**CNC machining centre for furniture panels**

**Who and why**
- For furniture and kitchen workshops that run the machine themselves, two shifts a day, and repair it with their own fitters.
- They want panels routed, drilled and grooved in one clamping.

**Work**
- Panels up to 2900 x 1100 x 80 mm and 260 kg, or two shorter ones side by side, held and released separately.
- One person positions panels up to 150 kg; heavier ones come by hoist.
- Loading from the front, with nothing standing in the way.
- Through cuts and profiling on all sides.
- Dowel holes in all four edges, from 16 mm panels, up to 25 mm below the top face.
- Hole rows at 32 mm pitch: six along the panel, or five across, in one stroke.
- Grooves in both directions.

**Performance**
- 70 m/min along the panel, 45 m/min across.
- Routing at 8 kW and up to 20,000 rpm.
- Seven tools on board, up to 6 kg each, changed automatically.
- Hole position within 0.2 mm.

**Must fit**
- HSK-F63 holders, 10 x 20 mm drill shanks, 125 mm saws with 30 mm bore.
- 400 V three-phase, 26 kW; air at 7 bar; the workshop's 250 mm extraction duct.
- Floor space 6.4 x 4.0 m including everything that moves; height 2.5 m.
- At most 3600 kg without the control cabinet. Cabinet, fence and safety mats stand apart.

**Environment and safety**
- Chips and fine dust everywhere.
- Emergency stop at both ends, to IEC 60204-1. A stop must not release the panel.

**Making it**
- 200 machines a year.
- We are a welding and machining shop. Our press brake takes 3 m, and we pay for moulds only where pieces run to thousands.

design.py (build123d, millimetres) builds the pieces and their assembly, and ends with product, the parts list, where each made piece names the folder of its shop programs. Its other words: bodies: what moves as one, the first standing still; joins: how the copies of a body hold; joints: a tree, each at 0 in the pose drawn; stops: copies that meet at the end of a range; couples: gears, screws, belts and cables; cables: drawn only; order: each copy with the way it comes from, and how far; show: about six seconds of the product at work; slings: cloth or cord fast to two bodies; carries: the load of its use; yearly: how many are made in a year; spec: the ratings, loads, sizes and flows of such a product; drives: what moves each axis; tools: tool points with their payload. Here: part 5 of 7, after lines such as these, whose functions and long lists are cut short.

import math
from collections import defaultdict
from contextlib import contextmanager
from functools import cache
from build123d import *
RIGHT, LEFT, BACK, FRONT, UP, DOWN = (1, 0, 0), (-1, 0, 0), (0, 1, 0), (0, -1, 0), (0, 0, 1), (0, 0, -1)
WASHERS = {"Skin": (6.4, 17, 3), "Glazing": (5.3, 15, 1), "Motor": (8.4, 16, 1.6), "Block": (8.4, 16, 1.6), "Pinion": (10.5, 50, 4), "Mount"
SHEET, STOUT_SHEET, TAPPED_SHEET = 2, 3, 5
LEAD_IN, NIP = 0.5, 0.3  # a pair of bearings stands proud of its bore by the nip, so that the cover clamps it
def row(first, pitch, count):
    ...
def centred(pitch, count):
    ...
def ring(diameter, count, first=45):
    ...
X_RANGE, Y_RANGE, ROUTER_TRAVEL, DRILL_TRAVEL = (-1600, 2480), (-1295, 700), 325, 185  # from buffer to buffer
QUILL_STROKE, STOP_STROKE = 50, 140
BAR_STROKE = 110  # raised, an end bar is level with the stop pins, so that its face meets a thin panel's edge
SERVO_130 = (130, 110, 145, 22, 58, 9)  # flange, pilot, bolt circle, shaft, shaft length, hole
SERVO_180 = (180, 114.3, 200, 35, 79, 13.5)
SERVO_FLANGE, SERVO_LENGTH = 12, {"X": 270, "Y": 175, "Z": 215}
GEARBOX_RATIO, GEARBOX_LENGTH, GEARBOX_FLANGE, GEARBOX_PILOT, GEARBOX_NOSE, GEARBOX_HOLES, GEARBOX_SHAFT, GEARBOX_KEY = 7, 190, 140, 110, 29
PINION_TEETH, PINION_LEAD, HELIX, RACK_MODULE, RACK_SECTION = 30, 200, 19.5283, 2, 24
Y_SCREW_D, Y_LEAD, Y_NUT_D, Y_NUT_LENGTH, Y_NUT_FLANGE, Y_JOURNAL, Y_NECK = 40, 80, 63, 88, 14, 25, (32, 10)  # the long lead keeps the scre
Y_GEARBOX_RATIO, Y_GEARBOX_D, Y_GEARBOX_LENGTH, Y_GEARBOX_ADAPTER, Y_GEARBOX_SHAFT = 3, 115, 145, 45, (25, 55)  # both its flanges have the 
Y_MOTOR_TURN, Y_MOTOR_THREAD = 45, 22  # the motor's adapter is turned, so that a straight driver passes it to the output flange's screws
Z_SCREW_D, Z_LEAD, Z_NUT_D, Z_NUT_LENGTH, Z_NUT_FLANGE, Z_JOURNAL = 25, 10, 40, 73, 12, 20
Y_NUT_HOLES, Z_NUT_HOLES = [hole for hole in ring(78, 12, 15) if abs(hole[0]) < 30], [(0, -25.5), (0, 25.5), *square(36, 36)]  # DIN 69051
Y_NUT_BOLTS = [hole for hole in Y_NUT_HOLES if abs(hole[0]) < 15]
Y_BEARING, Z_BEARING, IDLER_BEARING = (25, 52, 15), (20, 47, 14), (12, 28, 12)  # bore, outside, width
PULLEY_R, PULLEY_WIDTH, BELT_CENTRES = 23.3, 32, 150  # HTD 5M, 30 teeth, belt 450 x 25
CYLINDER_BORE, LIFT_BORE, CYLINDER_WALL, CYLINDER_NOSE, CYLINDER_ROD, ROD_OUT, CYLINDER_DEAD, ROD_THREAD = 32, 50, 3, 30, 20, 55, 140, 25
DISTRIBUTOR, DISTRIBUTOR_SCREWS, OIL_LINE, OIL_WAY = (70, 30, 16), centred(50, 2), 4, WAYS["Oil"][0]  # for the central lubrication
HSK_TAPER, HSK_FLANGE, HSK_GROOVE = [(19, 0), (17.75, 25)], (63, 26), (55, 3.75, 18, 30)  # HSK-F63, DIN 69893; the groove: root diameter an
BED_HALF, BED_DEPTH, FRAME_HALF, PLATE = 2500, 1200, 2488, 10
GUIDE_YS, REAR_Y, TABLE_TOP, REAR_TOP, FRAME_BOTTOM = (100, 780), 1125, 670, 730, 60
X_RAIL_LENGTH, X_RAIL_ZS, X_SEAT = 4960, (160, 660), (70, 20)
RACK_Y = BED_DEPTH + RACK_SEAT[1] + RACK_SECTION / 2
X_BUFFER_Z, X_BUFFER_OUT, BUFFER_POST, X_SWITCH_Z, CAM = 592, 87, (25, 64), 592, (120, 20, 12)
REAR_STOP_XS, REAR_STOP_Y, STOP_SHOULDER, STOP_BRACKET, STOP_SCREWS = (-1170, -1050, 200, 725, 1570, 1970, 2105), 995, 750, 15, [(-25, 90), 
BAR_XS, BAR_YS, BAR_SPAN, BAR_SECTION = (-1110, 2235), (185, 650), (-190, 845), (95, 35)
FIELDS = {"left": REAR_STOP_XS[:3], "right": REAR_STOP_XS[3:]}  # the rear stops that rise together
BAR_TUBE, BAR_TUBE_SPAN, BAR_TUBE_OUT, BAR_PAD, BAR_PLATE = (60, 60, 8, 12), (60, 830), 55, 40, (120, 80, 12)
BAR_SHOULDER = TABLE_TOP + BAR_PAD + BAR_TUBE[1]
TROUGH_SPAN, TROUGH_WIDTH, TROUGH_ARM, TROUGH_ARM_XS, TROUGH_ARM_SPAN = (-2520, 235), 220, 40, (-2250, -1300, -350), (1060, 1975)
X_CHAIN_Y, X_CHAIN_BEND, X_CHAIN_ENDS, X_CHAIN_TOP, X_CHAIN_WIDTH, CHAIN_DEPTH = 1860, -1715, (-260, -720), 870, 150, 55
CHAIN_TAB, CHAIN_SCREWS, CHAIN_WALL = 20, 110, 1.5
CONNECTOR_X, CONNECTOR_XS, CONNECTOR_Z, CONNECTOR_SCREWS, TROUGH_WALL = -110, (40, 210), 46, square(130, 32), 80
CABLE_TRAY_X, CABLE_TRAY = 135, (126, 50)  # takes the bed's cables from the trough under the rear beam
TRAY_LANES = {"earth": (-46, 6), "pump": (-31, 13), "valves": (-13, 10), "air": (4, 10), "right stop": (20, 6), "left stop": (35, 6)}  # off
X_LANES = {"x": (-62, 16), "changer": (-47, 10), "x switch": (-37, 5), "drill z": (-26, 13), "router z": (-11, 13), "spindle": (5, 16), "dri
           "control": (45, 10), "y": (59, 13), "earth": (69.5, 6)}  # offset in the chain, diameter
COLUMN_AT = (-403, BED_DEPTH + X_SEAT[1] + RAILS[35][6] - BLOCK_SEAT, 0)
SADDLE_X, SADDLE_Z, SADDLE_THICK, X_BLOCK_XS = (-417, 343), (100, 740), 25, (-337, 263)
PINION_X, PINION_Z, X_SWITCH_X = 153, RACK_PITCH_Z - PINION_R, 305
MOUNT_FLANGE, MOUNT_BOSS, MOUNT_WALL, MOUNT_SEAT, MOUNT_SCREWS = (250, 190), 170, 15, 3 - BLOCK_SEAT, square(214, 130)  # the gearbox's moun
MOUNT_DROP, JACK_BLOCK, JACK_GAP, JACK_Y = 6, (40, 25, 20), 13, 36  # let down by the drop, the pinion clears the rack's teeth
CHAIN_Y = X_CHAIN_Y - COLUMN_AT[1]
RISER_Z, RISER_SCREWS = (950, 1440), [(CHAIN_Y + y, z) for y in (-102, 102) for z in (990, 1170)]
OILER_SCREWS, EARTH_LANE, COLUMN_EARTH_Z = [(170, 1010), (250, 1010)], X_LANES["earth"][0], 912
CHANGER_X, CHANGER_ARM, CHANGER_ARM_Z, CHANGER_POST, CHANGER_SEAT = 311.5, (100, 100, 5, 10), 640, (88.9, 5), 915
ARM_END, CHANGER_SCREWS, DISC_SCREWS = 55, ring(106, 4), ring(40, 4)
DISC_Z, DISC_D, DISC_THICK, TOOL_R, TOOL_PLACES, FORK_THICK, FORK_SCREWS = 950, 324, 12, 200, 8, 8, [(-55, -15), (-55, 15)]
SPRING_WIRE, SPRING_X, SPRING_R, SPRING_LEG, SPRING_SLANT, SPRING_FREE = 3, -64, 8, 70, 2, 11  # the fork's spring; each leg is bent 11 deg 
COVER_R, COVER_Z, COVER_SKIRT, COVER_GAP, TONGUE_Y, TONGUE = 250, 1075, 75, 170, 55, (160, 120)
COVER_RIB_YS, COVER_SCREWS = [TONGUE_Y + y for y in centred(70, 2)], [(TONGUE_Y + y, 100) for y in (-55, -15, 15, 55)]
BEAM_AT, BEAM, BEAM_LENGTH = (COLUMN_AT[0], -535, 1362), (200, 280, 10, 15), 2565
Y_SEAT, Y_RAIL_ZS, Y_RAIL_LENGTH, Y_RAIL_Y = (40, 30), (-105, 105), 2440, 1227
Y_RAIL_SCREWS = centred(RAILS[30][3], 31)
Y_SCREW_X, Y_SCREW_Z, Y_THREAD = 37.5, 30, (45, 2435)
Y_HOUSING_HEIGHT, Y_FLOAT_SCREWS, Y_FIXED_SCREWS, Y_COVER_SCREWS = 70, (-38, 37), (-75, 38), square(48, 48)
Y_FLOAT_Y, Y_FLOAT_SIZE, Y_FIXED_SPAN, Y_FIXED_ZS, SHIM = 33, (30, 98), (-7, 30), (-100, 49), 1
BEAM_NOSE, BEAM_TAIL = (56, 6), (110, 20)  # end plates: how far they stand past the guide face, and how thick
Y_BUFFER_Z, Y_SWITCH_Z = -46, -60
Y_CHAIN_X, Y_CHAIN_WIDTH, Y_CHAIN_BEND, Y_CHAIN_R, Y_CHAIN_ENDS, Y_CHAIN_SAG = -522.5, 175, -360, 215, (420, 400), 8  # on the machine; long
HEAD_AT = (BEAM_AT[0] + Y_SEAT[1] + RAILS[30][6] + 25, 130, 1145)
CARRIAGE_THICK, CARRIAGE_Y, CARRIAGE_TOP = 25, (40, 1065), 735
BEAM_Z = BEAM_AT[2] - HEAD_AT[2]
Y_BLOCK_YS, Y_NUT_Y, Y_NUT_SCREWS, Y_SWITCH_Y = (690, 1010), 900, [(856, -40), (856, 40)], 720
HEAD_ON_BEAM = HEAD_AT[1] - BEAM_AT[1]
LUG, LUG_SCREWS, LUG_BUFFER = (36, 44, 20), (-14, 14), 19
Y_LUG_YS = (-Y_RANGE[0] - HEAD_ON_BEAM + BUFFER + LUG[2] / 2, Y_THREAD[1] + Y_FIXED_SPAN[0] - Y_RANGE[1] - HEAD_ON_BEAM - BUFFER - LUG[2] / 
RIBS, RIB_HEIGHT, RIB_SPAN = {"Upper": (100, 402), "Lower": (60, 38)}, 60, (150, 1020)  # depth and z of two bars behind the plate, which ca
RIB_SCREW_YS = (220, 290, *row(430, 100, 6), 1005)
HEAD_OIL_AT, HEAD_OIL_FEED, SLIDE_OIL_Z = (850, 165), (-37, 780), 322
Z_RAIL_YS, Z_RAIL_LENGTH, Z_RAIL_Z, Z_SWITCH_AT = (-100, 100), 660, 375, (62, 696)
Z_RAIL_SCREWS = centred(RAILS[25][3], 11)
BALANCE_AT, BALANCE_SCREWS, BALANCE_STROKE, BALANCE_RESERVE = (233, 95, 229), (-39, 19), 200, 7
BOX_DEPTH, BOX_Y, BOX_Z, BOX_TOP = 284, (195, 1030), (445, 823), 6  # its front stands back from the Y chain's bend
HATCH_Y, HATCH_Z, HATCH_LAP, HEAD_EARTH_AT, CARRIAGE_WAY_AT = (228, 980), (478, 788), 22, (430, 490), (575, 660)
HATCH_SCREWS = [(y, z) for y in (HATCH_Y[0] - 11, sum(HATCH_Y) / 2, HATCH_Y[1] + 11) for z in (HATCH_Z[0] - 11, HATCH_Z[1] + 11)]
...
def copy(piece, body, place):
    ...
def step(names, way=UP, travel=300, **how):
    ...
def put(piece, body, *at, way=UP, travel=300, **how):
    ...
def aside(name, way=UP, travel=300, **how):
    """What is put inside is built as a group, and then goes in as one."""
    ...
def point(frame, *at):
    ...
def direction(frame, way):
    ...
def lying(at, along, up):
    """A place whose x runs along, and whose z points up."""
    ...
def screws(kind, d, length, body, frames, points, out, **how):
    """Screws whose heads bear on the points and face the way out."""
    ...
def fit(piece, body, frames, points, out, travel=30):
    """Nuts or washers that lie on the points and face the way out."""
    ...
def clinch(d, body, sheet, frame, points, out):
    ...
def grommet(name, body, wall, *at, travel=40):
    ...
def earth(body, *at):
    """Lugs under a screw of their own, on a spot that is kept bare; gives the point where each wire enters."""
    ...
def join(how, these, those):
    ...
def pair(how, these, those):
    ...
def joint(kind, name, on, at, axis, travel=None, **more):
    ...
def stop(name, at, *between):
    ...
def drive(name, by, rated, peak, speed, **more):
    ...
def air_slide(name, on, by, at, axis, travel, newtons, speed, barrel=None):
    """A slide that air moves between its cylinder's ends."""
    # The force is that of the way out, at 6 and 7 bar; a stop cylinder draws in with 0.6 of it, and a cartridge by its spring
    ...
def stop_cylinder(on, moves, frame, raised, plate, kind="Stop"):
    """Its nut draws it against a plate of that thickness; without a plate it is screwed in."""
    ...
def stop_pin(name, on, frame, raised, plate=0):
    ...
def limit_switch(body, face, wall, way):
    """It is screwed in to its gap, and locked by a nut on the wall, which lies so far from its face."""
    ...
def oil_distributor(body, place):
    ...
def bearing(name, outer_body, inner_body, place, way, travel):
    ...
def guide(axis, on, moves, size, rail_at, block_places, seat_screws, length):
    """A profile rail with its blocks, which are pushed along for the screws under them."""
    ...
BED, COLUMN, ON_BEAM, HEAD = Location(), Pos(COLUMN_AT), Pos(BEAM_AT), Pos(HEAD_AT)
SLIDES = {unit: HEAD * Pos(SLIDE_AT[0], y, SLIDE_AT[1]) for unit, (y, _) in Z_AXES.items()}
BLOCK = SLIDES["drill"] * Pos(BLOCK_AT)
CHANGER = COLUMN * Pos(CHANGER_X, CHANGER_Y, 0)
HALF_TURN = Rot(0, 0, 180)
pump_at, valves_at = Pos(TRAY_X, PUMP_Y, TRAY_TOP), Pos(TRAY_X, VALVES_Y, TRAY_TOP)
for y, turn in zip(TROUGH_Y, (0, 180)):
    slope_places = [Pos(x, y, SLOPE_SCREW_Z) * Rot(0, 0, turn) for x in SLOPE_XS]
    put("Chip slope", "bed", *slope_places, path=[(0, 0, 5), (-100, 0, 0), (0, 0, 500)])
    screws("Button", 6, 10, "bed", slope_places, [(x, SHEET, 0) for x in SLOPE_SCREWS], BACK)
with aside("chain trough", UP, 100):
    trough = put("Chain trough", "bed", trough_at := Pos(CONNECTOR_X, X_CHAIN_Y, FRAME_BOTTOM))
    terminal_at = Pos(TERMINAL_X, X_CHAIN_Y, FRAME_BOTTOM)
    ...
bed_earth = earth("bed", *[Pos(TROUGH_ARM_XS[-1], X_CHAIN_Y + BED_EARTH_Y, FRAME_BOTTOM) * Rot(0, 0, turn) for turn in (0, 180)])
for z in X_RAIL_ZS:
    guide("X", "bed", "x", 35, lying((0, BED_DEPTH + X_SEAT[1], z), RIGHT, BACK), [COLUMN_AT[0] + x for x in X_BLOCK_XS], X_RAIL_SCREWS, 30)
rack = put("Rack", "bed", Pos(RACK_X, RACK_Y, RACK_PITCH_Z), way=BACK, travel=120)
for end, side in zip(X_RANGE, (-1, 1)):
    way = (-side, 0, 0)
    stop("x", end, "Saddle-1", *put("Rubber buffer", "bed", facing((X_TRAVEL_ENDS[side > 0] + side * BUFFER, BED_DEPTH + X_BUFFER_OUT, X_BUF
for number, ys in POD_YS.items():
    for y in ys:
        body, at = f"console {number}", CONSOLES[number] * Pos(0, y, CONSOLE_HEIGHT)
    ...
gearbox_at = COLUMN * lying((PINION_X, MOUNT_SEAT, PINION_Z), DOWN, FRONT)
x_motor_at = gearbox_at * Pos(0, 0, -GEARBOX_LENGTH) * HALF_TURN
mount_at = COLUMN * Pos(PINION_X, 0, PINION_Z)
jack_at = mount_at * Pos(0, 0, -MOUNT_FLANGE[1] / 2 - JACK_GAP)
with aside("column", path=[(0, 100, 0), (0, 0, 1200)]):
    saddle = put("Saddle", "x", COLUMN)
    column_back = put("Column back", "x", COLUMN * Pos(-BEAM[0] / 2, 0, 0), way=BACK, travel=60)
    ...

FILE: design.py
# ---- The X drive goes in from behind; the jack screw raises it into mesh, and its four screws are tightened from behind
with aside("x drive", path=[(0, 0, -MOUNT_DROP), (0, 110, 0), (500, 0, 0)]):
    put("Gearbox mount", "x", mount_at)
    gearbox = step([copy("Gearbox case", "x", gearbox_at), copy("Gearbox output", "x pinion", gearbox_at), copy("Gearbox input", "x rotor", gearbox_at)], BACK, 120)
    screws("Cap", 10, 30, "x", mount_at, [(u, MOUNT_SEAT - MOUNT_WALL, v) for u, v in GEARBOX_HOLES], FRONT)
    pinion = put("Pinion", "x pinion", lying((COLUMN_AT[0] + PINION_X, RACK_Y, PINION_Z), UP, BACK), way=FRONT, travel=40)
    put("Pinion washer", "x pinion", gearbox_at * Pos(0, 0, GEARBOX_OUT), way=FRONT, travel=40)
    screws("Button", 10, 25, "x pinion", gearbox_at, [(0, 0, GEARBOX_OUT + WASHERS["Pinion"][2])], UP)
join("glue", pinion, gearbox[1:2])  # it slides onto its key by hand, with anaerobic retaining compound against backlash; the washer clamps it to the shoulder
with aside("jack screw", path=[(0, 0, -50), (0, 800, 0)]):
    screws("Cap", 8, 45, "x", jack_at, [(0, JACK_Y, JACK_GAP - 45)], DOWN)
    put("Jack nut", "x", jack_at * facing((0, JACK_Y, -JACK_BLOCK[2]), DOWN), travel=60)
mount_seats = [mount_at * facing((u, SADDLE_THICK + MOUNT_WALL, v), BACK) for u, v in MOUNT_SCREWS]
put("Mount washer", "x", *mount_seats, way=BACK, travel=800)
screws("Cap", 10, 40, "x", mount_seats, [(0, 0, WASHERS["Mount"][2])], UP, travel=800)
x_motor = step([copy("X servo", "x", x_motor_at), copy("X servo rotor", "x rotor", x_motor_at)], path=[(0, 82, 0), (400, 0, 0)])
screws("Cap", 12, 30, "x", x_motor_at, [(u, v, -SERVO_FLANGE) for u, v in ring(SERVO_180[2], 4)], DOWN, path=[(0, 330, 0), (400, 0, 0)])
join("clamp", x_motor[1:], gearbox[2:])
stops_down = {**{f"rear stop {k + 1}": -STOP_STROKE for k in range(len(REAR_STOP_XS))}, **{f"{field} bar": -BAR_STROKE for field in FIELDS}}
joint("slide", "x", "bed", (COLUMN_AT[0], BED_DEPTH + X_SEAT[1], X_RAIL_ZS[1]), RIGHT, X_RANGE, after=stops_down)
for name in ("x pinion", "x rotor"):
    joint("hinge", name, "x", point(gearbox_at, 0, 0, 0), BACK)
couples += [{"follows": "x pinion", "drive": "x", "ratio": -360 / PINION_LEAD, "between": pinion + rack},
            {"follows": "x rotor", "drive": "x pinion", "ratio": GEARBOX_RATIO, "between": gearbox[:0:-1], "unit": True}]
drive("x", x_motor, 5800, 12000, 1167)  # the controller holds it to 70 m/min, from which it can stop within the overrun

# ---- Y axis
for z in Y_RAIL_ZS:
    guide("Y", "x", "y", 30, ON_BEAM * lying((Y_SEAT[1], Y_RAIL_Y, z), BACK, RIGHT), [HEAD_ON_BEAM + y - Y_RAIL_Y for y in Y_BLOCK_YS], Y_RAIL_SCREWS, 30)
on_y_screw = lambda y: ON_BEAM * Pos(Y_SCREW_X, y, Y_SCREW_Z)
FORWARD, BACKWARD = lying((0, 0, 0), RIGHT, FRONT), lying((0, 0, 0), RIGHT, BACK)
y_nut_at, y_fixed_at = on_y_screw(HEAD_ON_BEAM + Y_NUT_Y), on_y_screw(Y_THREAD[1])
step([copy("Y floating shim", "x", on_y_screw(Y_FLOAT_Y)), copy("Y fixed shim", "x", y_fixed_at)], RIGHT, 150)
with aside("y screw", RIGHT, 150):
    y_screw, y_nut = step([copy("Y ball screw", "y screw", y_fixed_at * FORWARD), copy("Y ball nut", "y", y_nut_at * FORWARD)])
    put("Y nut bracket", "y", y_nut_at, way=FRONT, travel=1650)
    screws("Cap", 8, 30, "y", y_nut_at, [(x, Y_NUT_FLANGE, z) for x, z in Y_NUT_BOLTS], BACK)
    with aside("y fixed bearing", BACK, 150):
        y_housing = put("Y fixed housing", "x", y_fixed_at)
        for k in range(2):
            bearing("Y fixed bearing", "x", "y screw", y_fixed_at * BACKWARD * Pos(0, 0, k * Y_BEARING[2]), BACK, 60)
        put("Y bearing cover", "x", y_fixed_at * BACKWARD * Pos(0, 0, Y_FIXED_SPAN[1]), way=BACK, travel=30)
        screws("Cap", 5, 14, "x", y_fixed_at, [(x, Y_FIXED_SPAN[1] + 6, z) for x, z in Y_COVER_SCREWS], BACK)
    put("Y spacer", "y screw", y_fixed_at * BACKWARD * Pos(0, 0, Y_FIXED_SPAN[1]), way=BACK, travel=100)
    put("Y lock nut", "y screw", y_fixed_at * BACKWARD * Pos(0, 0, Y_FIXED_SPAN[1] + 10), way=BACK, travel=100)
    y_coupling = put("Y coupling", "y screw", y_fixed_at * BACKWARD * Pos(0, 0, 62), way=BACK, travel=60)
    bearing("Y floating bearing", "x", "y screw", on_y_screw(Y_THREAD[0]) * FORWARD, FRONT, 50)
    put("Y circlip", "y screw", on_y_screw(Y_THREAD[0] - Y_BEARING[2]) * FORWARD, in_place="opened")
    put("Y floating housing", "x", on_y_screw(Y_FLOAT_Y), way=FRONT, travel=60)
screws("Cap", 8, 40, "x", ON_BEAM, [(Y_HOUSING_HEIGHT - 39, y, Y_SCREW_Z + z) for y, zs in ((Y_FLOAT_Y, Y_FLOAT_SCREWS), (Y_FIXED_Y, Y_FIXED_SCREWS)) for z in zs], RIGHT)
y_gearbox_at = on_y_screw(BEAM_LENGTH + BEAM_TAIL[1]) * lying((0, 0, 0), UP, FRONT)
y_gearbox = step([copy("Y gearbox case", "x", y_gearbox_at), copy("Y gearbox output", "y screw", y_gearbox_at), copy("Y gearbox input", "y rotor", y_gearbox_at)], BACK, 100)
screws("Cap", 8, 30, "x", y_gearbox_at, [(u, v, -SERVO_FLANGE) for u, v in ring(SERVO_130[2], 4)], DOWN, travel=Y_GEARBOX_LENGTH + 30)
y_motor_at = y_gearbox_at * Pos(0, 0, -Y_GEARBOX_LENGTH) * Rot(0, 0, Y_MOTOR_TURN)
y_motor = step([copy("Y servo", "x", y_motor_at), copy("Y servo rotor", "y rotor", y_motor_at)], BACK, 100)
screws("Cap", 8, 30, "x", y_motor_at, [(u, v, -SERVO_FLANGE) for u, v in ring(SERVO_130[2], 4)], DOWN)
join("clamp", y_coupling, [y_screw, y_gearbox[1]])
join("clamp", y_motor[1:], y_gearbox[2:])
joint("slide", "y", "x", point(ON_BEAM, Y_SEAT[1], HEAD_ON_BEAM + Y_NUT_Y, 0), BACK, Y_RANGE, after=stops_down)
joint("hinge", "y screw", "x", point(y_fixed_at, 0, 0, 0), BACK)
joint("hinge", "y rotor", "x", point(y_motor_at, 0, 0, 0), BACK)
couples.append({"follows": "y screw", "drive": "y", "ratio": -360 / Y_LEAD, "between": [y_screw, y_nut], "unit": True})
couples.append({"follows": "y rotor", "drive": "y screw", "ratio": Y_GEARBOX_RATIO, "between": y_gearbox[:0:-1], "unit": True})
drive("y", y_motor, 1600, 4000, 833)


def buffer_lug(place):
    """A lug on the carriage plate, with its buffer along the place's z."""
    put("Buffer lug", "y", place, way=direction(place, RIGHT), travel=60)
    screws("Cap", 6, 40, "y", place, [(LUG[0] - 13, y, 0) for y in LUG_SCREWS], RIGHT)
    return put("Rubber buffer", "y", place * Pos(LUG_BUFFER, 0, LUG[2] / 2), way=direction(place, UP), travel=30)


balance_at = HEAD * Pos(BALANCE_AT)

with aside("carriage", RIGHT, 200):
    grommet("Carriage", "y", put("Carriage plate", "y", HEAD), HEAD * lying((0, *CARRIAGE_WAY_AT), BACK, RIGHT))
    for name, (_, z) in RIBS.items():
        put(f"{name} carriage rib", "y", HEAD * Pos(-CARRIAGE_THICK, 0, z), way=LEFT, travel=60)
        screws("Cap", 10, 35, "y", HEAD, [(-11, y, z) for y in RIB_SCREW_YS], RIGHT)
    head_oil_at = oil_distributor("y", HEAD * lying((-CARRIAGE_THICK, *HEAD_OIL_AT), BACK, LEFT))
    for y, way, end, other in zip(Y_LUG_YS, (FRONT, BACK), Y_RANGE, nose + y_housing):
        stop("y", end, *buffer_lug(HEAD * lying((-CARRIAGE_THICK, y, BEAM_Z + Y_BUFFER_Z), LEFT, way)), other)
screws("Cap", 8, 25, "y", HEAD, [(-9, y, z) for y, z in Y_BLOCK_SCREWS], RIGHT)
screws("Cap", 10, 30, "y", HEAD, [(-11, y, BEAM_Z + Y_SCREW_Z + z) for y, z in Y_NUT_SCREWS], RIGHT)
y_switch_at = ON_BEAM * facing((CAM[2] + SWITCH_GAP, HEAD_ON_BEAM + Y_SWITCH_Y, Y_SWITCH_Z), RIGHT)
limit_switch("y", y_switch_at, HEAD_AT[0] - y_switch_at.position.X, RIGHT)

# ---- The two Z axes, of the same pieces
z_motor_places, z_switch_places, slide_oil_places = {}, {}, {}
for unit, at in SLIDES.items():
    (axis_y, travel), body, screw, rotor = Z_AXES[unit], f"{unit} z", f"{unit} z screw", f"{unit} z rotor"
    for y in Z_RAIL_YS:
        guide("Z", "y", body, 25, HEAD * lying((0, axis_y + y, Z_RAIL_Z), UP, RIGHT), [SLIDE_AT[1] + z - Z_RAIL_Z for z in Z_BLOCK_ZS], Z_RAIL_SCREWS, 25)
    lower_buffer = buffer_lug(HEAD * Pos(0, axis_y + Z_BUFFER_Y, Z_LUG_Z[unit]))
    on_screw = lambda z: at * Pos(Z_SCREW_X, 0, z)
    top_at, nut_at, hanging = on_screw(TOP_PLATE_Z[1]), on_screw(Z_NUT_Z[1]), lying((0, 0, 0), RIGHT, DOWN)
    motor_at = z_motor_places[unit] = on_screw(MOTOR_SEAT_Z) * Pos(-BELT_CENTRES, 0, 0) * HALF_TURN
    with aside(f"{unit} z drive", UP, 600):
        put("Z top plate", "y", top_at)
        for k in range(2):
            bearing("Z bearing", "y", screw, on_screw(Z_THREAD[1] + k * Z_BEARING[2]), UP, 60)
        put("Z bearing cover", "y", top_at * Pos(0, 0, NIP), travel=30)
        screws("Cap", 5, 16, "y", top_at, [(x, y, NIP + 6) for x, y in Z_COVER_SCREWS], UP)
        upper_buffer = put("Rubber buffer", "y", on_screw(TOP_PLATE_Z[0]) * facing((Z_BUFFER_X, -Z_BUFFER_Y, 0), DOWN), way=DOWN, travel=30)
        with aside(f"{unit} z screw", DOWN, 150):
            z_screw, z_nut = step([copy("Z ball screw", screw, on_screw(Z_THREAD[1]) * hanging), copy("Z ball nut", body, nut_at * hanging)])
            nut_bracket = put("Z nut bracket", body, nut_at, way=DOWN, travel=500)
            screws("Cap", 6, 25, body, nut_at, [(x, y, Z_NUT_FLANGE) for x, y in Z_NUT_HOLES], UP)
        put("Z spacer", screw, top_at * Pos(0, 0, NIP), travel=80)
        join("press", put("Z key", screw, on_screw(Z_KEY_Z) * Pos(Z_JOURNAL / 2 - 0.5, 0, 0), way=RIGHT, travel=60), [z_screw])
        screw_pulley = put("Screw pulley", screw, on_screw(PULLEY_Z), travel=80)
        put("Z lock nut", screw, on_screw(PULLEY_Z + PULLEY_WIDTH), travel=40)
        z_motor = step([copy("Z servo", "y", motor_at), copy("Z servo rotor", rotor, motor_at)], DOWN, 100)
        fit("Motor washer", "y", top_at, [(x - BELT_CENTRES, y, 0) for x, y in ring(SERVO_130[2], 4)], UP)
        screws("Cap", 8, 40, "y", top_at, [(x - BELT_CENTRES, y, WASHERS["Motor"][2]) for x, y in ring(SERVO_130[2], 4)], UP)
        fit("Motor nut", "y", motor_at, [(x, y, -SERVO_FLANGE) for x, y in ring(SERVO_130[2], 4)], DOWN, 500)
        motor_pulley = put("Motor pulley", rotor, motor_at * Pos(0, 0, PULLEY_Z - MOTOR_SEAT_Z), travel=80)
        join("clamp", motor_pulley, z_motor[1:])  # by its taper bush
        belt = put("Z belt", "y", on_screw(Z_KEY_Z), in_place="wound")  # it is slipped over the pulleys with the motor pushed in
    screws("Cap", 10, 45, "y", top_at, [(TOP_SCREW_X, y, -11) for y in TOP_SCREW_YS], UP)
    switch_x = SLIDE_AT[0] - SLIDE[0] - SWITCH_GAP  # the slide's back covers it in the last 10 of its way up
    z_switch_places[unit] = HEAD * facing((switch_x, axis_y + Z_SWITCH_AT[0], Z_SWITCH_AT[1]), LEFT)
    limit_switch("y", z_switch_places[unit], switch_x, RIGHT)
    if unit == "router":
        spindle_at = at * Pos(ADAPTER[0] + SPINDLE_SIZE / 2, 0, SPINDLE_NOSE_Z)
    slide = put("Z slide", body, at, way=RIGHT, travel=100)
    screws("Cap", 6, 30, body, at, [(-17, y, z) for y, z in Z_BLOCK_SCREWS], RIGHT)
    screws("Cap", 8, 25, body, at, [(-8, y, z) for y, z in Z_NUT_SCREWS], RIGHT)
    slide_oil_places[unit] = oil_distributor(body, at * lying((0, 0, SLIDE_OIL_Z), BACK, RIGHT))
    arm_at = at * Pos(ARM_THICK / 2, 0, 0) * Rot(0, 0, 180 * (unit == "router"))
    put("Chain arm", body, arm_at, way=RIGHT, travel=60)
    screws("Cap", 6, 20, body, at, [(ARM_THICK, y if unit == "drill" else -y, z) for y, z in ARM_SCREWS], RIGHT)
    joint("slide", body, "y", point(at, -SLIDE[0], 0, Z_BLOCK_ZS[1]), UP, (-travel, 0))
    joint("hinge", screw, "y", point(top_at, 0, 0, 0), UP)
    joint("hinge", rotor, "y", point(motor_at, 0, 0, 0), UP)
    couples += [{"follows": screw, "drive": body, "ratio": -360 / Z_LEAD, "between": [z_screw, z_nut], "unit": True},
                {"follows": rotor, "drive": screw, "between": motor_pulley + screw_pulley, "belt": belt[0]}]
    drive(body, z_motor, 6200, 15000, 333, brake=True)
    stop(body, 0, *slide, *upper_buffer)
    stop(body, -travel, *nut_bracket, *lower_buffer)


def tool(body, place):
    """A holder with a cutter shrunk into it."""
    holder = put("Tool holder", body, place)
    join("press", put("Router cutter", body, place * Pos(0, 0, -HOLDER_LENGTH), way=DOWN, travel=60), holder)
    return holder


# ---- Router spindle
with aside("router", RIGHT, 200):
    put("Spindle adapter", "router z", SLIDES["router"])
    spindle = step([copy("Spindle body", "router z", spindle_at), copy("Spindle shaft", "spindle", spindle_at)], RIGHT, 60)
    screws("Cap", 8, 40, "router z", SLIDES["router"], [(35, y, z) for y, z in SPINDLE_SCREWS], LEFT)
screws("Cap", 10, 40, "router z", SLIDES["router"], [(BRACKET_THICK, y, z) for y, z in SLIDE_SCREWS], RIGHT)
with aside("tool in the spindle", path=[(0, 0, -40), (600, 0, 0)]):
    join("clamp", tool("spindle", spindle_at), spindle[1:])  # by the spindle's drawbar
joint("hinge", "spindle", "router z", point(spindle_at, 0, 0, 0), UP)
drive("spindle", spindle, 7.2, 8.6, 144000)

# ---- Drill block
node_at = {node: BLOCK * Pos(node[0] * GRID, node[1] * GRID, 0) for node in GEAR_NODES}
gear_at = {node: place * Rot(0, 0, 180 / GEAR_TEETH * (sum(node) % 2)) for node, place in node_at.items()}
gear_body = {node: "drill drive" if node == MOTOR_NODE else "gear {} {}".format(*node) for node in GEAR_NODES}
gears, lid_at = {}, BLOCK * Pos(0, 0, BLOCK_HEIGHT)


def press_gear(node, shaft, way=UP):
    gears[node] = put("Drill gear", gear_body[node], gear_at[node] * Pos(0, 0, GEAR_Z[0]), way=way, travel=40)[0]
    join("press", [gears[node]], [shaft])


def drill_bits(body, spindle, node, *at):
    """Neighbours turn against each other, and so do the two ends of a horizontal spindle."""
    for k, place in enumerate(at):
        join("clamp", put(("Left drill bit", "Right drill bit")[(sum(node) + k) % 2], body, place, way=direction(place, UP), travel=25), [spindle])  # in its quick-change chuck


with aside("drill block", RIGHT, 200):
    housing = put("Drill housing", "drill z", BLOCK)
    for node in IDLERS:
        seat_at = node_at[node] * Pos(0, 0, CHAMBER_FLOOR - IDLER_BEARING[2])
        with aside(f"idler {node}", UP, 60):
            shaft = put("Idler shaft", gear_body[node], seat_at)
            rings = bearing("Idler bearing", "drill z", gear_body[node], seat_at, UP, 40)
            press_gear(node, shaft[0])
        pair("press", rings, housing + shaft)
    for number, (node, turn) in enumerate(HORIZONTALS.items(), 1):
        body, at = f"side drill {number}", node_at[node] * Rot(0, 0, turn)
        parts = step([copy("Horizontal sleeve", "drill z", at), copy("Horizontal shaft", gear_body[node], gear_at[node]), copy("Horizontal head", body, at),
                      copy("Horizontal spindle", body + " spindle", at)], DOWN, 200)
        join("press", parts[:1], housing)
        press_gear(node, parts[1])
        air_slide(body, "drill z", parts[::2], point(at, 0, 0, 0), UP, (-QUILL_STROKE, 0), 220, 250)
        joint("hinge", body + " spindle", body, point(at, 0, 0, HEAD_AXIS_Z), direction(at, BACK))
        couples.append({"follows": body + " spindle", "drive": gear_body[node], "ratio": 1, "between": parts[:0:-2], "unit": True})
        drill_bits(body + " spindle", parts[3], node, *[at * facing((0, side * CHUCK_OUT, HEAD_AXIS_Z), (0, side, 0)) for side in (-1, 1)])
    for number, node in enumerate(VERTICALS, 1):
        body, at = f"drill {number}", gear_at[node]
        parts = step([copy("Vertical sleeve", "drill z", at), copy("Vertical shaft", gear_body[node], at), copy("Vertical spindle", body, at)], DOWN, 200)
        join("press", parts[:1], housing)
        press_gear(node, parts[1])
        drill_bits(body, parts[2], node, at * facing((0, 0, CHUCK_Z), DOWN))
        air_slide(body, gear_body[node], parts[1:], point(at, 0, 0, 0), UP, (-QUILL_STROKE, 0), 220, 250, barrel=parts[0])
    saw_at = node_at[SAW_NODE]
    parts = step([copy("Saw sleeve", "drill z", saw_at), copy("Saw shaft", gear_body[SAW_NODE], gear_at[SAW_NODE]), copy("Saw quill", "saw", saw_at),
                  copy("Saw head", "saw swivel", saw_at), copy("Saw arbor", "saw blade", saw_at)], DOWN, 200)
    join("press", parts[:1], housing)
    press_gear(SAW_NODE, parts[1])
    put("Saw blade", "saw blade", saw_at * facing((0, SAW_FACE, SAW_AXIS_Z), BACK), way=BACK, travel=60)
    screws("Countersunk", 5, 10, "saw blade", saw_at, [(x, SAW_FACE + SAW_THICK, SAW_AXIS_Z + z) for x, z in SAW_SCREWS], BACK)
    air_slide("saw", "drill z", parts[:3:2], point(saw_at, 0, 0, 0), UP, (-QUILL_STROKE, 0), 220, 250)
    joint("hinge", "saw swivel", "saw", point(saw_at, 0, 0, 0), UP, (0, 90))
    drive("saw swivel", parts[2:4], 0.18, 0.21, 180)  # the vane at 6 and 7 bar; it only turns the idle head, and the unit's lock bears the cut
    joint("hinge", "saw blade", "saw swivel", point(saw_at, 0, 0, SAW_AXIS_Z), BACK)
    couples.append({"follows": "saw blade", "drive": gear_body[SAW_NODE], "ratio": 1, "between": [parts[4], parts[1]], "unit": True})
    join("press", put("Dowel pin", "drill z", *[lid_at * Pos(x, y, -DOWEL_DEPTH) for x, y in LID_DOWELS], travel=40), housing)
    put("Drill lid", "drill z", lid_at, travel=40)
    screws("Cap", 6, 22, "drill z", lid_at, [(x, y, LID_THICK) for x, y in LID_SCREWS], UP)
    fit("Air inlet", "drill z", lid_at, nodes(CARTRIDGES, LID_THICK), UP, 40)
    fit("Grease nipple", "drill z", lid_at, nodes([GREASE_NODE], LID_THICK), UP, 40)
    put("Drill bracket", "drill z", SLIDES["drill"], way=LEFT, travel=60)
    screws("Cap", 8, 25, "drill z", BLOCK, [(BLOCK_X[0] - BRACKET_THICK + 9, y, z) for y, z in BLOCK_SCREWS], LEFT)
screws("Cap", 10, 40, "drill z", SLIDES["drill"], [(BRACKET_THICK, y, z) for y, z in SLIDE_SCREWS], RIGHT)
drill_motor_at, island_at = node_at[MOTOR_NODE] * Pos(0, 0, DRILL_MOTOR_Z), lid_at * Pos(*ISLAND_AT, LID_THICK)
with aside("drill motor", UP, 600):
    drill_motor = step([copy("Drill motor", "drill z", drill_motor_at), copy("Drill rotor", "drill drive", gear_at[MOTOR_NODE])])
    press_gear(MOTOR_NODE, drill_motor[1], DOWN)
screws("Cap", 6, 20, "drill z", drill_motor_at, [(x, y, 10) for x, y in DRILL_MOTOR_SCREWS], UP)
put("Valve island", "drill z", island_at, travel=600)
screws("Cap", 6, 16, "drill z", island_at, [(x, y, 6) for x, y in ISLAND_SCREWS], UP)
drive("drill drive", drill_motor, 2.8, 5.6, 45000)
train = [MOTOR_NODE]
for node in train:  # each gear drives those beside it
    joint("hinge", gear_body[node], "drill z", point(node_at[node], 0, 0, GEAR_Z[0]), UP)
    for other in [a if b == node else b for a, b in MESHES if node in (a, b)]:
        if other not in train:
            train.append(other)
            couples.append({"follows": gear_body[other], "drive": gear_body[node], "ratio": -1, "between": [gears[other], gears[node]]})
put("Balance bracket", "y", balance_at, way=FRONT, travel=200)
screws("Cap", 8, 30, "y", HEAD, [(15, BALANCE_AT[1], BALANCE_AT[2] + z) for z in BALANCE_SCREWS], RIGHT)
balance_cylinder_at = balance_at * lying((0, 0, 0), FRONT, DOWN) * Rot(0, 0, -90)
step([copy("Balance cylinder", "y", balance_cylinder_at), copy("Balance rod", "drill z", balance_cylinder_at * Pos(0, 0, BALANCE_RESERVE))], UP, 600)
screws("Cap", 10, 30, "drill z", lid_at, [(*BALANCE_ON_LID, 0)], DOWN)

# ---- Tool changer
changer_at, disc_at = CHANGER * Pos(0, 0, CHANGER_SEAT), CHANGER * Pos(0, 0, DISC_Z)
join("press", put("Arm plug", "x", CHANGER * lying((ARM_END, 0, CHANGER_ARM_Z), BACK, RIGHT), way=RIGHT, travel=30), changer_arm)
for side, travel in ((1, 300), (-1, 30)):
    grommet("Round", "x", changer_arm, CHANGER * facing((0, 0, CHANGER_ARM_Z + side * CHANGER_ARM[1] / 2), (0, 0, side)), travel=travel)
changer_drive = step([copy("Changer drive", "x", changer_at), copy("Changer output", "changer", changer_at)], UP, 260)
screws("Cap", 6, 20, "x", changer_at, [(x, y, 10) for x, y in CHANGER_SCREWS], UP)
put("Tool disc", "changer", disc_at, travel=60)
screws("Cap", 6, 25, "changer", disc_at, [(x, y, DISC_THICK) for x, y in DISC_SCREWS], UP)
fork_places = [disc_at * place * Pos(0, 0, DISC_THICK) for place in TOOL_PLACE]
forks = []
for number, place in enumerate(fork_places, 1):
    with aside(f"fork {number}", UP, 60):
        forks += put("Tool fork", "changer", place)
        put("Fork spring", "changer", place * Pos(0, 0, SPRING_WIRE / 2), way=DOWN, travel=20)
put("Fork clamp", "changer", *[place * Pos(0, 0, FORK_THICK) for place in fork_places], travel=60)
screws("Cap", 6, 22, "changer", fork_places, [(x, y, FORK_THICK + STOUT_SHEET) for x, y in FORK_SCREWS], UP)
for fork, place in zip(forks[1:], fork_places[1:]):  # the front place waits for the spindle's tool
    with aside("tool in " + fork, direction(place, RIGHT), 60):
        join("snap", tool("changer", place * Pos(0, 0, FORK_THICK / 2 + HSK_GROOVE[2])), [fork])
with aside("changer cover", path=[(0, 0, 20), (700, 0, 0)]):
    changer_lid = put("Changer lid", "x", CHANGER * Pos(0, 0, COVER_Z))
    changer_skirt = put("Changer skirt", "x", CHANGER * Pos(0, 0, COVER_Z - COVER_SKIRT) * Rot(0, 0, 90 - SKIRT_SWEEP / 2), way=DOWN, travel=30)
    changer_ribs = put("Changer rib", "x", *[CHANGER * Pos(0, y, COVER_Z) for y in COVER_RIB_YS], travel=150)
    join("weld", changer_skirt + changer_ribs, changer_lid)
screws("Button", 8, 16, "x", CHANGER, [(STOUT_SHEET - CHANGER_X, y, COVER_Z + z) for y, z in COVER_SCREWS], RIGHT)
joint("hinge", "changer", "x", point(disc_at, 0, 0, 0), UP)
drive("changer", changer_drive, 40, 100, 180)

# ---- Board, motor box, chains and cable covers
board_at = HEAD * lying((-CARRIAGE_THICK - STANDOFF, *BOARD_AT), FRONT, LEFT)
put("Standoff", "y", *[board_at * Pos(x, y, -STANDOFF) for x, y in BOARD_SCREWS], way=LEFT, travel=30)
put("Head board", "y", board_at, way=LEFT, travel=300)
screws("Cap", 3, 6, "y", board_at, [(x, y, BOARD[2]) for x, y in BOARD_SCREWS], UP)
head_earth = earth("y", HEAD * lying((-CARRIAGE_THICK, *HEAD_EARTH_AT), UP, LEFT))
with aside("motor box", LEFT, 400):
    motor_box = put("Motor box", "y", HEAD)
    clinch(5, "y", motor_box, HEAD, [(BOX_X[0] + SHEET, y, z) for y, z in HATCH_SCREWS], RIGHT)
    box_top = put("Motor box top", "y", HEAD * Pos(0, 0, BOX_Z[1] - BOX_TOP), travel=30)
    box_floor = put("Motor box floor", "y", HEAD * Pos(0, 0, BOX_Z[0]), way=DOWN, travel=30)
    join("weld", box_top + box_floor, motor_box)
    grommet("Oil", "y", box_floor, HEAD * Pos(*HEAD_OIL_FEED, BOX_Z[0] + STOUT_SHEET), travel=20)
    grommet("Box", "y", box_top, HEAD * Pos(*BOX_WAY_AT, BOX_Z[1]))
screws("Button", 6, 16, "y", HEAD, [(BOX_X[1] - SHEET, y, z) for y, z in BOX_SCREWS], LEFT)
for side, x, out in zip(sides, (-BEAM[0], 0), (LEFT, RIGHT)):
    grommet("Column", "x", [side], COLUMN * lying((x, *COLUMN_WAY_AT), BACK, out), travel=200)
x_chain_at = Pos(X_CHAIN_BEND, X_CHAIN_Y, X_CHAIN_LOW + X_CHAIN_R)
y_chain_at = Pos(Y_CHAIN_X, Y_CHAIN_BEND, Y_CHAIN_LOW + Y_CHAIN_R) * Rot(0, 0, 90)
slings = []
for piece, at, path, ends, room in (("X chain", x_chain_at, x_chain_path(), ("bed", "x"), 100), ("Y chain", y_chain_at, y_chain_path(), ("x", "y"), 76)):
    slings.append([*put(piece, ends[1], at, in_place="wound"), *ends])
    for body, end in zip(ends, (path.position_at(0), path.position_at(1))):
        screws("Cap", 6, 14, body, at, [(end.X + CHAIN_TAB, y, end.Z - CHAIN_DEPTH / 2 + 6) for y in centred(CHAIN_SCREWS, 2)], UP, path=[(0, 0, room), direction(at, (0, 400, 0))])
z_chain_places = {unit: HEAD * Pos(Z_CHAIN_X, y, BOX_Z[1]) for unit, y in Z_CHAIN_YS.items()}
for unit, at in z_chain_places.items():
    put("Chain guide", "y", guide_at := HEAD * Pos(Z_CHAIN_BACK, Z_CHAIN_YS[unit], BOX_Z[1]), travel=60)
    screws("Button", 5, 8, "y", guide_at, [(x, y, SHEET) for x, y in CHAIN_GUIDE_SCREWS], UP, travel=CHAIN_GUIDE + 20)
    put("Chain block", "y", block_at := HEAD * Pos(-CARRIAGE_THICK, Z_CHAIN_YS[unit], Z_CHAIN_FOOT - CHAIN_TAB), way=LEFT, travel=350)
    slings.append([*put(f"{unit.capitalize()} chain", "y", at, in_place="wound"), "y", f"{unit} z"])
    screws("Cap", 6, 55, "y", block_at, [(-CHAIN_BLOCK - 6, y, 0) for y in Z_CHAIN_SCREWS], LEFT, travel=350)
    screws("Cap", 6, 12, f"{unit} z", SLIDES[unit], [(ARM_THICK + 6, y if unit == "drill" else -y, z) for y, z in ARM_CHAIN_SCREWS], RIGHT)
put("Motor box hatch", "y", HEAD * Pos(BOX_X[0], 0, 0), way=LEFT, travel=30)
screws("Button", 5, 8, "y", HEAD, [(BOX_X[0] - SHEET, y, z) for y, z in HATCH_SCREWS], LEFT)
column_earth = earth("x", *[COLUMN * lying((-BEAM[0], CHAIN_Y + EARTH_LANE, COLUMN_EARTH_Z), way, LEFT) for way in (DOWN, UP)])
put("Cable riser", "x", COLUMN * Pos(-BEAM[0], CHAIN_Y, RISER_Z[0]), way=LEFT, travel=60)
screws("Button", 6, 12, "x", COLUMN, [(-BEAM[0] - SHEET, y, z) for y, z in RISER_SCREWS], LEFT)
oiler_at = COLUMN * Pos(-BEAM[0], (OILER_SCREWS[0][0] + OILER_SCREWS[1][0]) / 2, OILER_SCREWS[0][1])
put("Oiler", "x", oiler_at, way=LEFT, travel=60)
screws("Button", 6, 12, "x", COLUMN, [(-BEAM[0] - 4, y, z) for y, z in OILER_SCREWS], LEFT)


def hang_curtain(kind, place, screw_row, length, *way_out):
    """Two sheets, of which each covers the other's slits. The place lies on the wall, with y pointing into the hood."""
    path = [direction(place, (0, length + 5, 0)), *way_out]
    for at in (place, place * Pos(0, 2 * CURTAIN_THICK, 0) * HALF_TURN):
        put(f"{kind} curtain", "y", at, path=path)
    put(f"{kind} clamp strip", "y", place * Pos(0, 2 * CURTAIN_THICK, 0), path=path)
    screws("Button", 5, length, "y", place, [(x, 2 * CURTAIN_THICK + CLAMP_STRIP[0], 0) for x in screw_row], BACK, path=path)


def collar_on(plate, x, y, z, way=UP):
    collar = put("Hose collar", "y", HEAD * Pos(x, y, z), way=way, travel=60)
    join("weld", collar, plate)
    return collar


# ---- The hood; its curtain runs all round, and the changer pushes the strips aside as it enters
with aside("lower hood", RIGHT, 800):
    floor = put("Hood floor", "y", HEAD)
    join("weld", put("Hood sill", "y", HEAD, way=DOWN, travel=30), floor)
    drill_chute = put("Drill chute", "y", HEAD, travel=30) + put("Drill chute back", "y", HEAD, travel=450)
    lid = put("Drill chute lid", "y", HEAD * Pos(HOSES["drill"]), travel=250)
    join("weld", drill_chute, floor + lid)
    join("weld", drill_chute[:1], drill_chute[1:])
    join("weld", put("Chute skirt", "y", HEAD, way=(0.6, -0.8, 0), travel=60), floor + drill_chute[:1])
    collars = {"drill": collar_on(lid, *HOSES["drill"][:2], HOSES["drill"][2] + SHEET)}
    walls = [put(piece, "y", HEAD * Pos(0, sum(ROUTER_CHUTE_Y) / 2, 0), travel=450)[0] for piece in ("Router chute left", "Router chute right")]
    cheeks = put("Router chute side", "y", *[HEAD * Pos(0, sum(ROUTER_CHUTE_Y) / 2 + y, 0) for y in centred(ROUTER_CHUTE_INSIDE + SHEET, 2)], travel=450)
    lid = put("Router chute lid", "y", HEAD * Pos(HOSES["router"]), travel=60)
    join("weld", cheeks, walls + floor + lid)
    collars["router"] = collar_on(lid, *HOSES["router"][:2], HOSES["router"][2] + SHEET)
    rear_wall = put("Hood rear wall", "y", HEAD, way=BACK, travel=200)
    clinch(5, "y", rear_wall, HEAD, [(GLASS_X[1] - GLASS - STOUT_SHEET, GLASS_SCREW_Y, z) for z in GLASS_SCREW_ZS], LEFT)
    clinch(6, "y", rear_wall, HEAD, [(x, y, ROOF_UNDER - STOUT_SHEET) for x, y in ROOF_SCREWS], DOWN)
    join("weld", rear_wall + put("Glazing post", "y", HEAD * Pos(GLASS_SCREW_X, GLASS_Y[0] + GLASS, WINDOW_Z[0]), way=FRONT, travel=100), floor)
    hang_curtain("End", HEAD * Pos(END_CURTAIN_X, SHEET + TAPPED_SHEET, CURTAIN_SCREW_Z), END_CURTAIN_SCREWS, 12)
    hang_curtain("Side", HEAD * Pos(HOOD_X[1] - TAPPED_SHEET, SIDE_CURTAIN_Y, CURTAIN_SCREW_Z) * Rot(0, 0, 90), SIDE_CURTAIN_SCREWS, 12)
    hang_curtain("End", HEAD * Pos(END_CURTAIN_X, SILL_DEPTH - TAPPED_SHEET, CURTAIN_SCREW_Z) * HALF_TURN, END_CURTAIN_SCREWS, 12)
screws("Button", 6, 16, "y", HEAD, [(TAPPED_SHEET, y, z) for y, z in SILL_SCREWS], RIGHT)
screws("Button", 6, 16, "y", HEAD, [(-CARRIAGE_THICK / 2, CARRIAGE_Y[1] + STOUT_SHEET, z) for z in WALL_SCREWS], BACK)
put("Curtain packer", "y", packer_at := HEAD * Pos(0, SIDE_CURTAIN_Y, CURTAIN_SCREW_Z), way=DOWN, travel=60)
hang_curtain("Side", packer_at * Pos(TAPPED_SHEET, 0, 0) * Rot(0, 0, -90), SIDE_CURTAIN_SCREWS, 20, (0, 0, -260), (0, -1800, 0))
hoses = {}
for unit, (x, y, z) in HOSES.items():
    hose_at = HEAD * Pos(x, y, z + SHEET)
    with aside(f"{unit} hose", UP, 700):
        hose = hoses[unit] = put(f"{unit.capitalize()} hose", "y", hose_at)
        for height, way in ((14, DOWN), (hose_length(unit) - 26, UP)):
            join("clamp", put("Hose clip", "y", hose_at * Pos(0, 0, height), way=way, travel=50), hose)
    join("press", hose, collars[unit])

with aside("upper hood", UP, 1200):
    roof = put("Hood roof", "y", HEAD)
    flange = put("Spigot flange", "y", HEAD * Pos(*SPIGOT_AT, HOOD_HEIGHT), travel=30)
    join("weld", flange, roof + put("Spigot", "y", HEAD * Pos(*SPIGOT_AT, HOOD_HEIGHT + SPIGOT_FLANGE[1]), travel=30))
    plenum = put("Plenum", "y", HEAD, way=DOWN, travel=100)
    join("weld", put("Plenum end", "y", *[HEAD * Pos(sum(PLENUM_X) / 2, y + side * SHEET / 2, PLENUM_Z) for y, side in zip(PLENUM_Y, (-1, 1))], way=DOWN, travel=200) + roof, plenum)
    for unit, (x, y, _) in HOSES.items():
        join("press", hoses[unit], collar_on(plenum, x, y, PLENUM_Z - COLLAR, DOWN))
    join("weld", put("Hood front", "y", HEAD, way=DOWN, travel=250), roof)
screws("Button", 6, 12, "y", HEAD, [(x, y, HOOD_HEIGHT) for x, y in ROOF_SCREWS], UP)
screws("Button", 6, 12, "y", HEAD, [(HOOD_X[0], y, z) for y, z in POST_SCREWS], LEFT)
put("Glazing", "y", HEAD, way=RIGHT, travel=600)
for x, y, out in ((GLASS_SCREW_X, GLASS_Y[0], FRONT), (GLASS_X[1], GLASS_SCREW_Y, RIGHT)):
    seats = [HEAD * facing((x, y, z), out) for z in GLASS_SCREW_ZS]
    put("Glazing washer", "y", *seats, way=out, travel=40)
    screws("Button", 5, 12, "y", seats, [(0, 0, WASHERS["Glazing"][2])], UP)

# ---- Rear stops and end bars
for number, x in enumerate(REAR_STOP_XS, 1):
    at = Pos(x, REAR_STOP_Y, STOP_SHOULDER)
    put("Stop bracket", "bed", at, travel=100)
    screws("Cap", 8, 35, "bed", at, [(u, v, STOP_BRACKET - 10) for u, v in STOP_SCREWS], UP, path=[(0, 0, 60), (0, 400, 0)])
    stop_pin(f"rear stop {number}", "bed", at * Rot(0, 0, -90), True, STOP_BRACKET)
for name, x, side in zip(("left bar", "right bar"), BAR_XS, (-1, 1)):
    tube_x, tube_z = x + side * BAR_TUBE_OUT, BAR_SHOULDER - BAR_TUBE[1] / 2
    put("Bar pad", "bed", *[Pos(tube_x, y, TABLE_TOP) for y in GUIDE_YS], travel=200)
    with aside(name, UP, 600):
        tube = put("Bar tube", "bed", Pos(tube_x, 0, tube_z))
        for y, way in zip(BAR_TUBE_SPAN, (FRONT, BACK)):
            join("press", put("Large tube plug", "bed", lying((tube_x, y, tube_z), RIGHT, way), way=way, travel=30), tube)
        plates = [Pos(x, y, BAR_SHOULDER) * Rot(0, 0, 90 - 90 * side) for y in BAR_YS]
        put("Bar plate", "bed", *plates, travel=30)
        screws("Cap", 8, 20, "bed", plates, [(BAR_TUBE_OUT, y, BAR_PLATE[2]) for y in centred(50, 2)], UP)
        cylinders = [stop_cylinder("bed", name, Pos(x, y, BAR_SHOULDER) * Rot(0, 0, turn), True, BAR_PLATE[2], "Bar") for y, turn in zip(BAR_YS, (90, -90))]
    screws("Cap", 8, 60, "bed", BED, [(tube_x, y, TABLE_TOP + BAR_PAD + BAR_TUBE[2]) for y in GUIDE_YS], UP)
    put("End bar", name, bar_at := Pos(x, 0, BAR_SHOULDER + ROD_OUT + BAR_STROKE), travel=100)
    screws("Cap", 10, 40, name, bar_at, [(0, y, BAR_SECTION[1] - 11) for y in BAR_YS], UP)
    air_slide(name, "bed", cylinders[0], (x, BAR_YS[0], BAR_SHOULDER), UP, (-BAR_STROKE, 0), 960, 200)


# ==== Cables and hoses. A way is a list of (body, point, direction)

cables = []


def way(body, d, *corners):
    """Straight runs between the corners, which are rounded to four diameters where there is room."""
    corners = [Vector(corner) for corner in corners]
    runs = [b - a for a, b in zip(corners, corners[1:])]
    room = [run.length / (1.01 if k in (0, len(runs) - 1) else 2.02) for k, run in enumerate(runs)]
    stations = [(corners[0], runs[0])]
    for k, corner in enumerate(corners[1:-1]):
        bend = min(4 * d, room[k], room[k + 1])
        stations += [(corner - runs[k].normalized() * bend, runs[k]), (corner + runs[k + 1].normalized() * bend, runs[k + 1])]
    stations.append((corners[-1], runs[-1]))
    return [(body, point(Pos(at), 0, 0, 0), direction(BED, run.normalized())) for at, run in stations]


def through_chain(at, path, lane, fixed, moving):
    """Along an energy chain; the bend goes over from the fixed body to the moving one."""
    shares = row(0, 0.0625, 17)
    return [(fixed if share <= 0.5 else moving, point(at * Pos(0, lane, 0), *path.position_at(share)), direction(at, path.tangent_at(share))) for share in shares]


def cable(d, *ways, finish="black rubber"):
    cables.append({"d": d, "finish": finish, "through": [list(station) for part in ways for station in part]})


def lead(body, d, *corners, **finish):
    cable(d, way(body, d, *corners), **finish)


def servo_plug(axis, at):
    return point(at, (SERVO_180 if axis == "X" else SERVO_130)[0] / 2 + 25, 0, 65 - SERVO_LENGTH[axis])


def above(at, z):
    return *at[:2], z


def terminal(name):
    return point(board_at, *TERMINALS[name], BOARD[2] + 5)


def at_board(name):
    """The last two corners of a lead that ends on a terminal."""
    x, y, z = terminal(name)
    return (x - 55, y, z), (x, y, z)


AIR, GREY_HOSE, ORANGE, EARTH_WIRE, OIL = ({"finish": colour + " plastic"} for colour in ("#2f62c9", "grey", "#e07a1c", "#8fb52a", "white"))
Y_LANES = dict(zip(list(X_LANES)[3:-2], centred(22, 6)), earth=EARTH_LANE, oil=-72)
SOCKET_Y, SOCKET_Z, SLOT_Z, RISER_X = X_CHAIN_Y + TROUGH_WIDTH / 2, FRAME_BOTTOM + CONNECTOR_Z, CHAIN_UNDER + CHAIN_DEPTH / 2, COLUMN_AT[0] - BEAM[0] - 18
BEAM_TOP, MOTOR_BOX_Y, CROSSING_Z = BEAM_AT[2] + BEAM[1] / 2, HEAD_AT[1] + BOX_WAY_AT[1], HEAD_AT[2] + CARRIAGE_WAY_AT[1]
WAY_Z, valve_face = 190, lambda y, z: point(valves_at, 85, y, z)


def to_column(name, *corners):
    """From the base connector, or along the corners, through the X chain."""
    lane, d = X_LANES[name]
    socket, y = CONNECTOR_X + CONNECTOR_XS[0] - 0.7 * lane, X_CHAIN_Y + lane
    corners = corners or ((socket, SOCKET_Y, SOCKET_Z), (socket, y, X_CHAIN_LOW))
    return way("bed", d, *corners, (X_CHAIN_ENDS[0] + 30, y, X_CHAIN_LOW)) + through_chain(x_chain_at, x_chain_path(), lane, "bed", "x")


def from_shelf(name, *corners):
    lane, d = X_LANES[name]
    x = corners[0][0]
    return way("x", d, (X_CHAIN_ENDS[1] + 20, X_CHAIN_Y + lane, SLOT_Z), (x, X_CHAIN_Y + lane, SLOT_Z), *corners)


def riser_top(name):
    return RISER_X, X_CHAIN_Y + X_LANES[name][0], BEAM_TOP


def from_riser(name, *corners):
    """Along the beam and through the Y chain into the motor box."""
    (lane, d), x, top = X_LANES.get(name, (-100, OIL_LINE)), Y_CHAIN_X + Y_LANES[name], BEAM_TOP
    on_beam = way("x", d, (x, X_CHAIN_Y + lane - 200, top + 30), (x, 1450, top + d / 2), (x, 650, top + d / 2), (x, Y_CHAIN_ENDS[0] + 60, Y_CHAIN_LOW))
    in_box = way("y", d, (x, Y_CHAIN_ENDS[1] + 30, Y_CHAIN_HIGH), (x, MOTOR_BOX_Y, Y_CHAIN_HIGH), (x, MOTOR_BOX_Y, corners[0][2]), *corners)
    return on_beam + through_chain(y_chain_at, y_chain_path(), -Y_LANES[name], "x", "y") + in_box


def in_tray(name):
    """The corners from the second connector, down through the trough's floor into the tray."""
    lane, d = TRAY_LANES[name]
    x = CABLE_TRAY_X + lane
    return (CONNECTOR_X + CONNECTOR_XS[1] + lane, SOCKET_Y, SOCKET_Z), (x, X_CHAIN_Y, SOCKET_Z), (x, X_CHAIN_Y, FRAME_BOTTOM - CABLE_TRAY[1] + STOUT_SHEET + d / 2)


def into_bed(name, y):
    """On along the tray, and up to the bulkheads' slots."""
    x, _, z = in_tray(name)[-1]
    return *in_tray(name), (x, y, z), (x, y, WAY_Z)


def to_head(name, *corners, start=()):
    return to_column(name, *start) + from_shelf(name, riser_top(name)) + from_riser(name, *corners)


def under_z_chain(unit, lane, z):
    foot = point(z_chain_places[unit], -Z_CHAIN_R, lane, Z_CHAIN_FOOT - BOX_Z[1] - 15)
    return above(foot, z), foot


def to_slide(unit, lane, d, end, z):
    """Through a Z chain, across at the height z, and down onto the end."""
    chain = through_chain(z_chain_places[unit], z_chain_path(unit), lane, "y", f"{unit} z")[::2]
    x, y, low = chain[-1][1]
    return chain + way(f"{unit} z", d, (x, y, low - 30), (x, y, z), above(end, z), end)


# ---- Motors
x_plug, y_plug, changer_plug = servo_plug("X", x_motor_at), servo_plug("Y", y_motor_at), point(changer_at, 0, 0, -200)
BESIDE_COLUMN = COLUMN_AT[0] + 65
cable(16, to_column("x"), from_shelf("x", (BESIDE_COLUMN, x_plug[1], 760), above(x_plug, 720), x_plug), **ORANGE)
BEHIND_ARM = CHANGER.position.Y + CHANGER_ARM[0] / 2 + 40
cable(10, to_column("changer"), from_shelf("changer", (BESIDE_COLUMN, BEHIND_ARM, 740), (BESIDE_COLUMN, BEHIND_ARM, 480), above(changer_plug, 480), changer_plug), **ORANGE)
cable(13, to_column("y"), from_shelf("y", (RISER_X, X_CHAIN_Y + X_LANES["y"][0], 1580), servo_plug("Y", y_motor_at * Pos(175, 0, 0)), y_plug), **ORANGE)
for unit, at in z_motor_places.items():
    _, y, z = plug = servo_plug("Z", at)
    cable(13, to_head(f"{unit} z", (Y_CHAIN_X + Y_LANES[f"{unit} z"] - 22 * (unit == "router"), y, z), plug))
cable(16, to_head("spindle", *under_z_chain("router", 22, 1790)), to_slide("router", 22, 16, point(spindle_at * Pos(0, 16, 0), *SPINDLE_PLUG), 1800))
cable(11, to_head("drill drive", *under_z_chain("drill", 25, 1800)), to_slide("drill", 25, 11, point(drill_motor_at, 0, 62, 250), 1700))

# ---- Protective earth, 10 mm2: the rails' balls are no path for it, so bed, trough, column and head each have their own lug
(lug_x, lug_y, lug_z), (tray_x, _, tray_z) = bed_earth[0], in_tray("earth")[-1]
lead("bed", 6, *in_tray("earth"), (tray_x, lug_y + 20, tray_z), (tray_x, lug_y, 85), (lug_x + 80, lug_y, lug_z), bed_earth[0], **EARTH_WIRE)
lead("bed", 6, bed_earth[1], Vector(bed_earth[1]) + (-50, 0, 0), Vector(trough_earth[0]) + (50, 0, 0), trough_earth[0], **EARTH_WIRE)
cable(6, to_column("earth"), from_shelf("earth", (column_earth[0][0] - 4, column_earth[0][1], SLOT_Z + 30), column_earth[0]), **EARTH_WIRE)
cable(6, way("x", 6, column_earth[1], above(column_earth[1], RISER_Z[0] + 40), riser_top("earth")), from_riser("earth", above(head_earth[0], 1740), head_earth[0]), **EARTH_WIRE)

# ---- 24 V and signals
cable(10, to_head("control", *at_board("cabinet")))
x_switch, y_switch = (point(at, 0, 0, SWITCH_LENGTH) for at in (x_switch_at, y_switch_at))
cable(5, to_column("x switch"), from_shelf("x switch", (BESIDE_COLUMN - 25, X_CHAIN_Y - 37, 920), (BESIDE_COLUMN - 25, 1610, 920), (x_switch[0], 1610, X_SWITCH_Z), x_switch))
lead("y", 4, y_switch, (-266, *y_switch[1:]), (-266, 745, 1400), (-266, 745, CROSSING_Z), (-400, 745, CROSSING_Z), *at_board("y switch"))
for unit, at in z_switch_places.items():
    x, y, z = point(at, 0, 0, SWITCH_LENGTH)
    lead("y", 4, (x, y, z), (x - 17, y, z), (x - 17, y + 40, z), (-400, y + 40, 1660), *at_board(f"{unit} switch"))
cable(8, way("y", 8, *at_board("spindle")[::-1], *under_z_chain("router", 0, 1740)), to_slide("router", 0, 8, point(spindle_at * Pos(0, -5, 0), *SPINDLE_PLUG), 1780))
cable(6, way("y", 6, *at_board("valves")[::-1], *under_z_chain("drill", 0, 1760)), to_slide("drill", 0, 6, point(island_at, 20, 0, ISLAND_HEIGHT), 1680))

# ---- Air to the head, from the valve block; a tee in the motor box feeds the spindle and the counterbalance
air_tee, air_y = under_z_chain("drill", -22, 1760), X_CHAIN_Y + X_LANES["air"][0]
air_start = (valve_face(-30, 75), (-1780, 890, 205), (-1500, 760, WAY_Z), *into_bed("air", 760)[:1:-1], above(in_tray("air")[1], 125), (-20, air_y, 125), (-120, air_y, X_CHAIN_LOW))
cable(10, to_head("air", *air_tee, start=air_start), to_slide("drill", -22, 10, point(island_at, -20, 0, ISLAND_HEIGHT), 1650))
tee = above(air_tee[1], 1825)
cable(8, way("y", 8, tee, (-450, 600, tee[2]), (-450, 760, 1810), *under_z_chain("router", -22, 1810)), to_slide("router", -22, 8, point(spindle_at * Pos(0, -22, 0), *SPINDLE_PLUG), 1765))
port = Vector(cylinder_port(BALANCE_STROKE, 0))
lead("y", 6, tee, (-420, 670, CROSSING_Z), (-120, 670, CROSSING_Z), (-120, 290, CROSSING_Z), point(balance_cylinder_at, *(port + (40, 0, -120))),
     point(balance_cylinder_at, *(port + (40, 0, 0))), point(balance_cylinder_at, *port), **AIR)
for k, (i, j) in enumerate(sorted(CARTRIDGES, key=lambda node: -node[0])):
    fitting, z = point(node_at[i, j], 0, 0, DRILL_MOTOR_Z + AIR_INLET_HEIGHT), 46 + 13 * k
    start, out = (point(island_at, x, y, z) for x, y in (((0, -24), (0, -44)) if j == 0 else ((-40, 0), (-90, 0)) if i < MOTOR_NODE[0] else ((40, 0), (60, 0))))
    lead("drill z", 4, start, out, above(fitting, start[2]), fitting, **AIR)
lead("drill z", 4, point(island_at, 40, 0, 28), point(island_at, 60, 0, 28), point(saw_at, 147, 46, DRILL_MOTOR_Z + 28),
     *[point(saw_at, x, y, SAW_ROOM - 7) for x, y in ((147, 46), (50, 46), (50, 0), (CARTRIDGE_D / 2, 0))], **AIR)  # swivels the saw
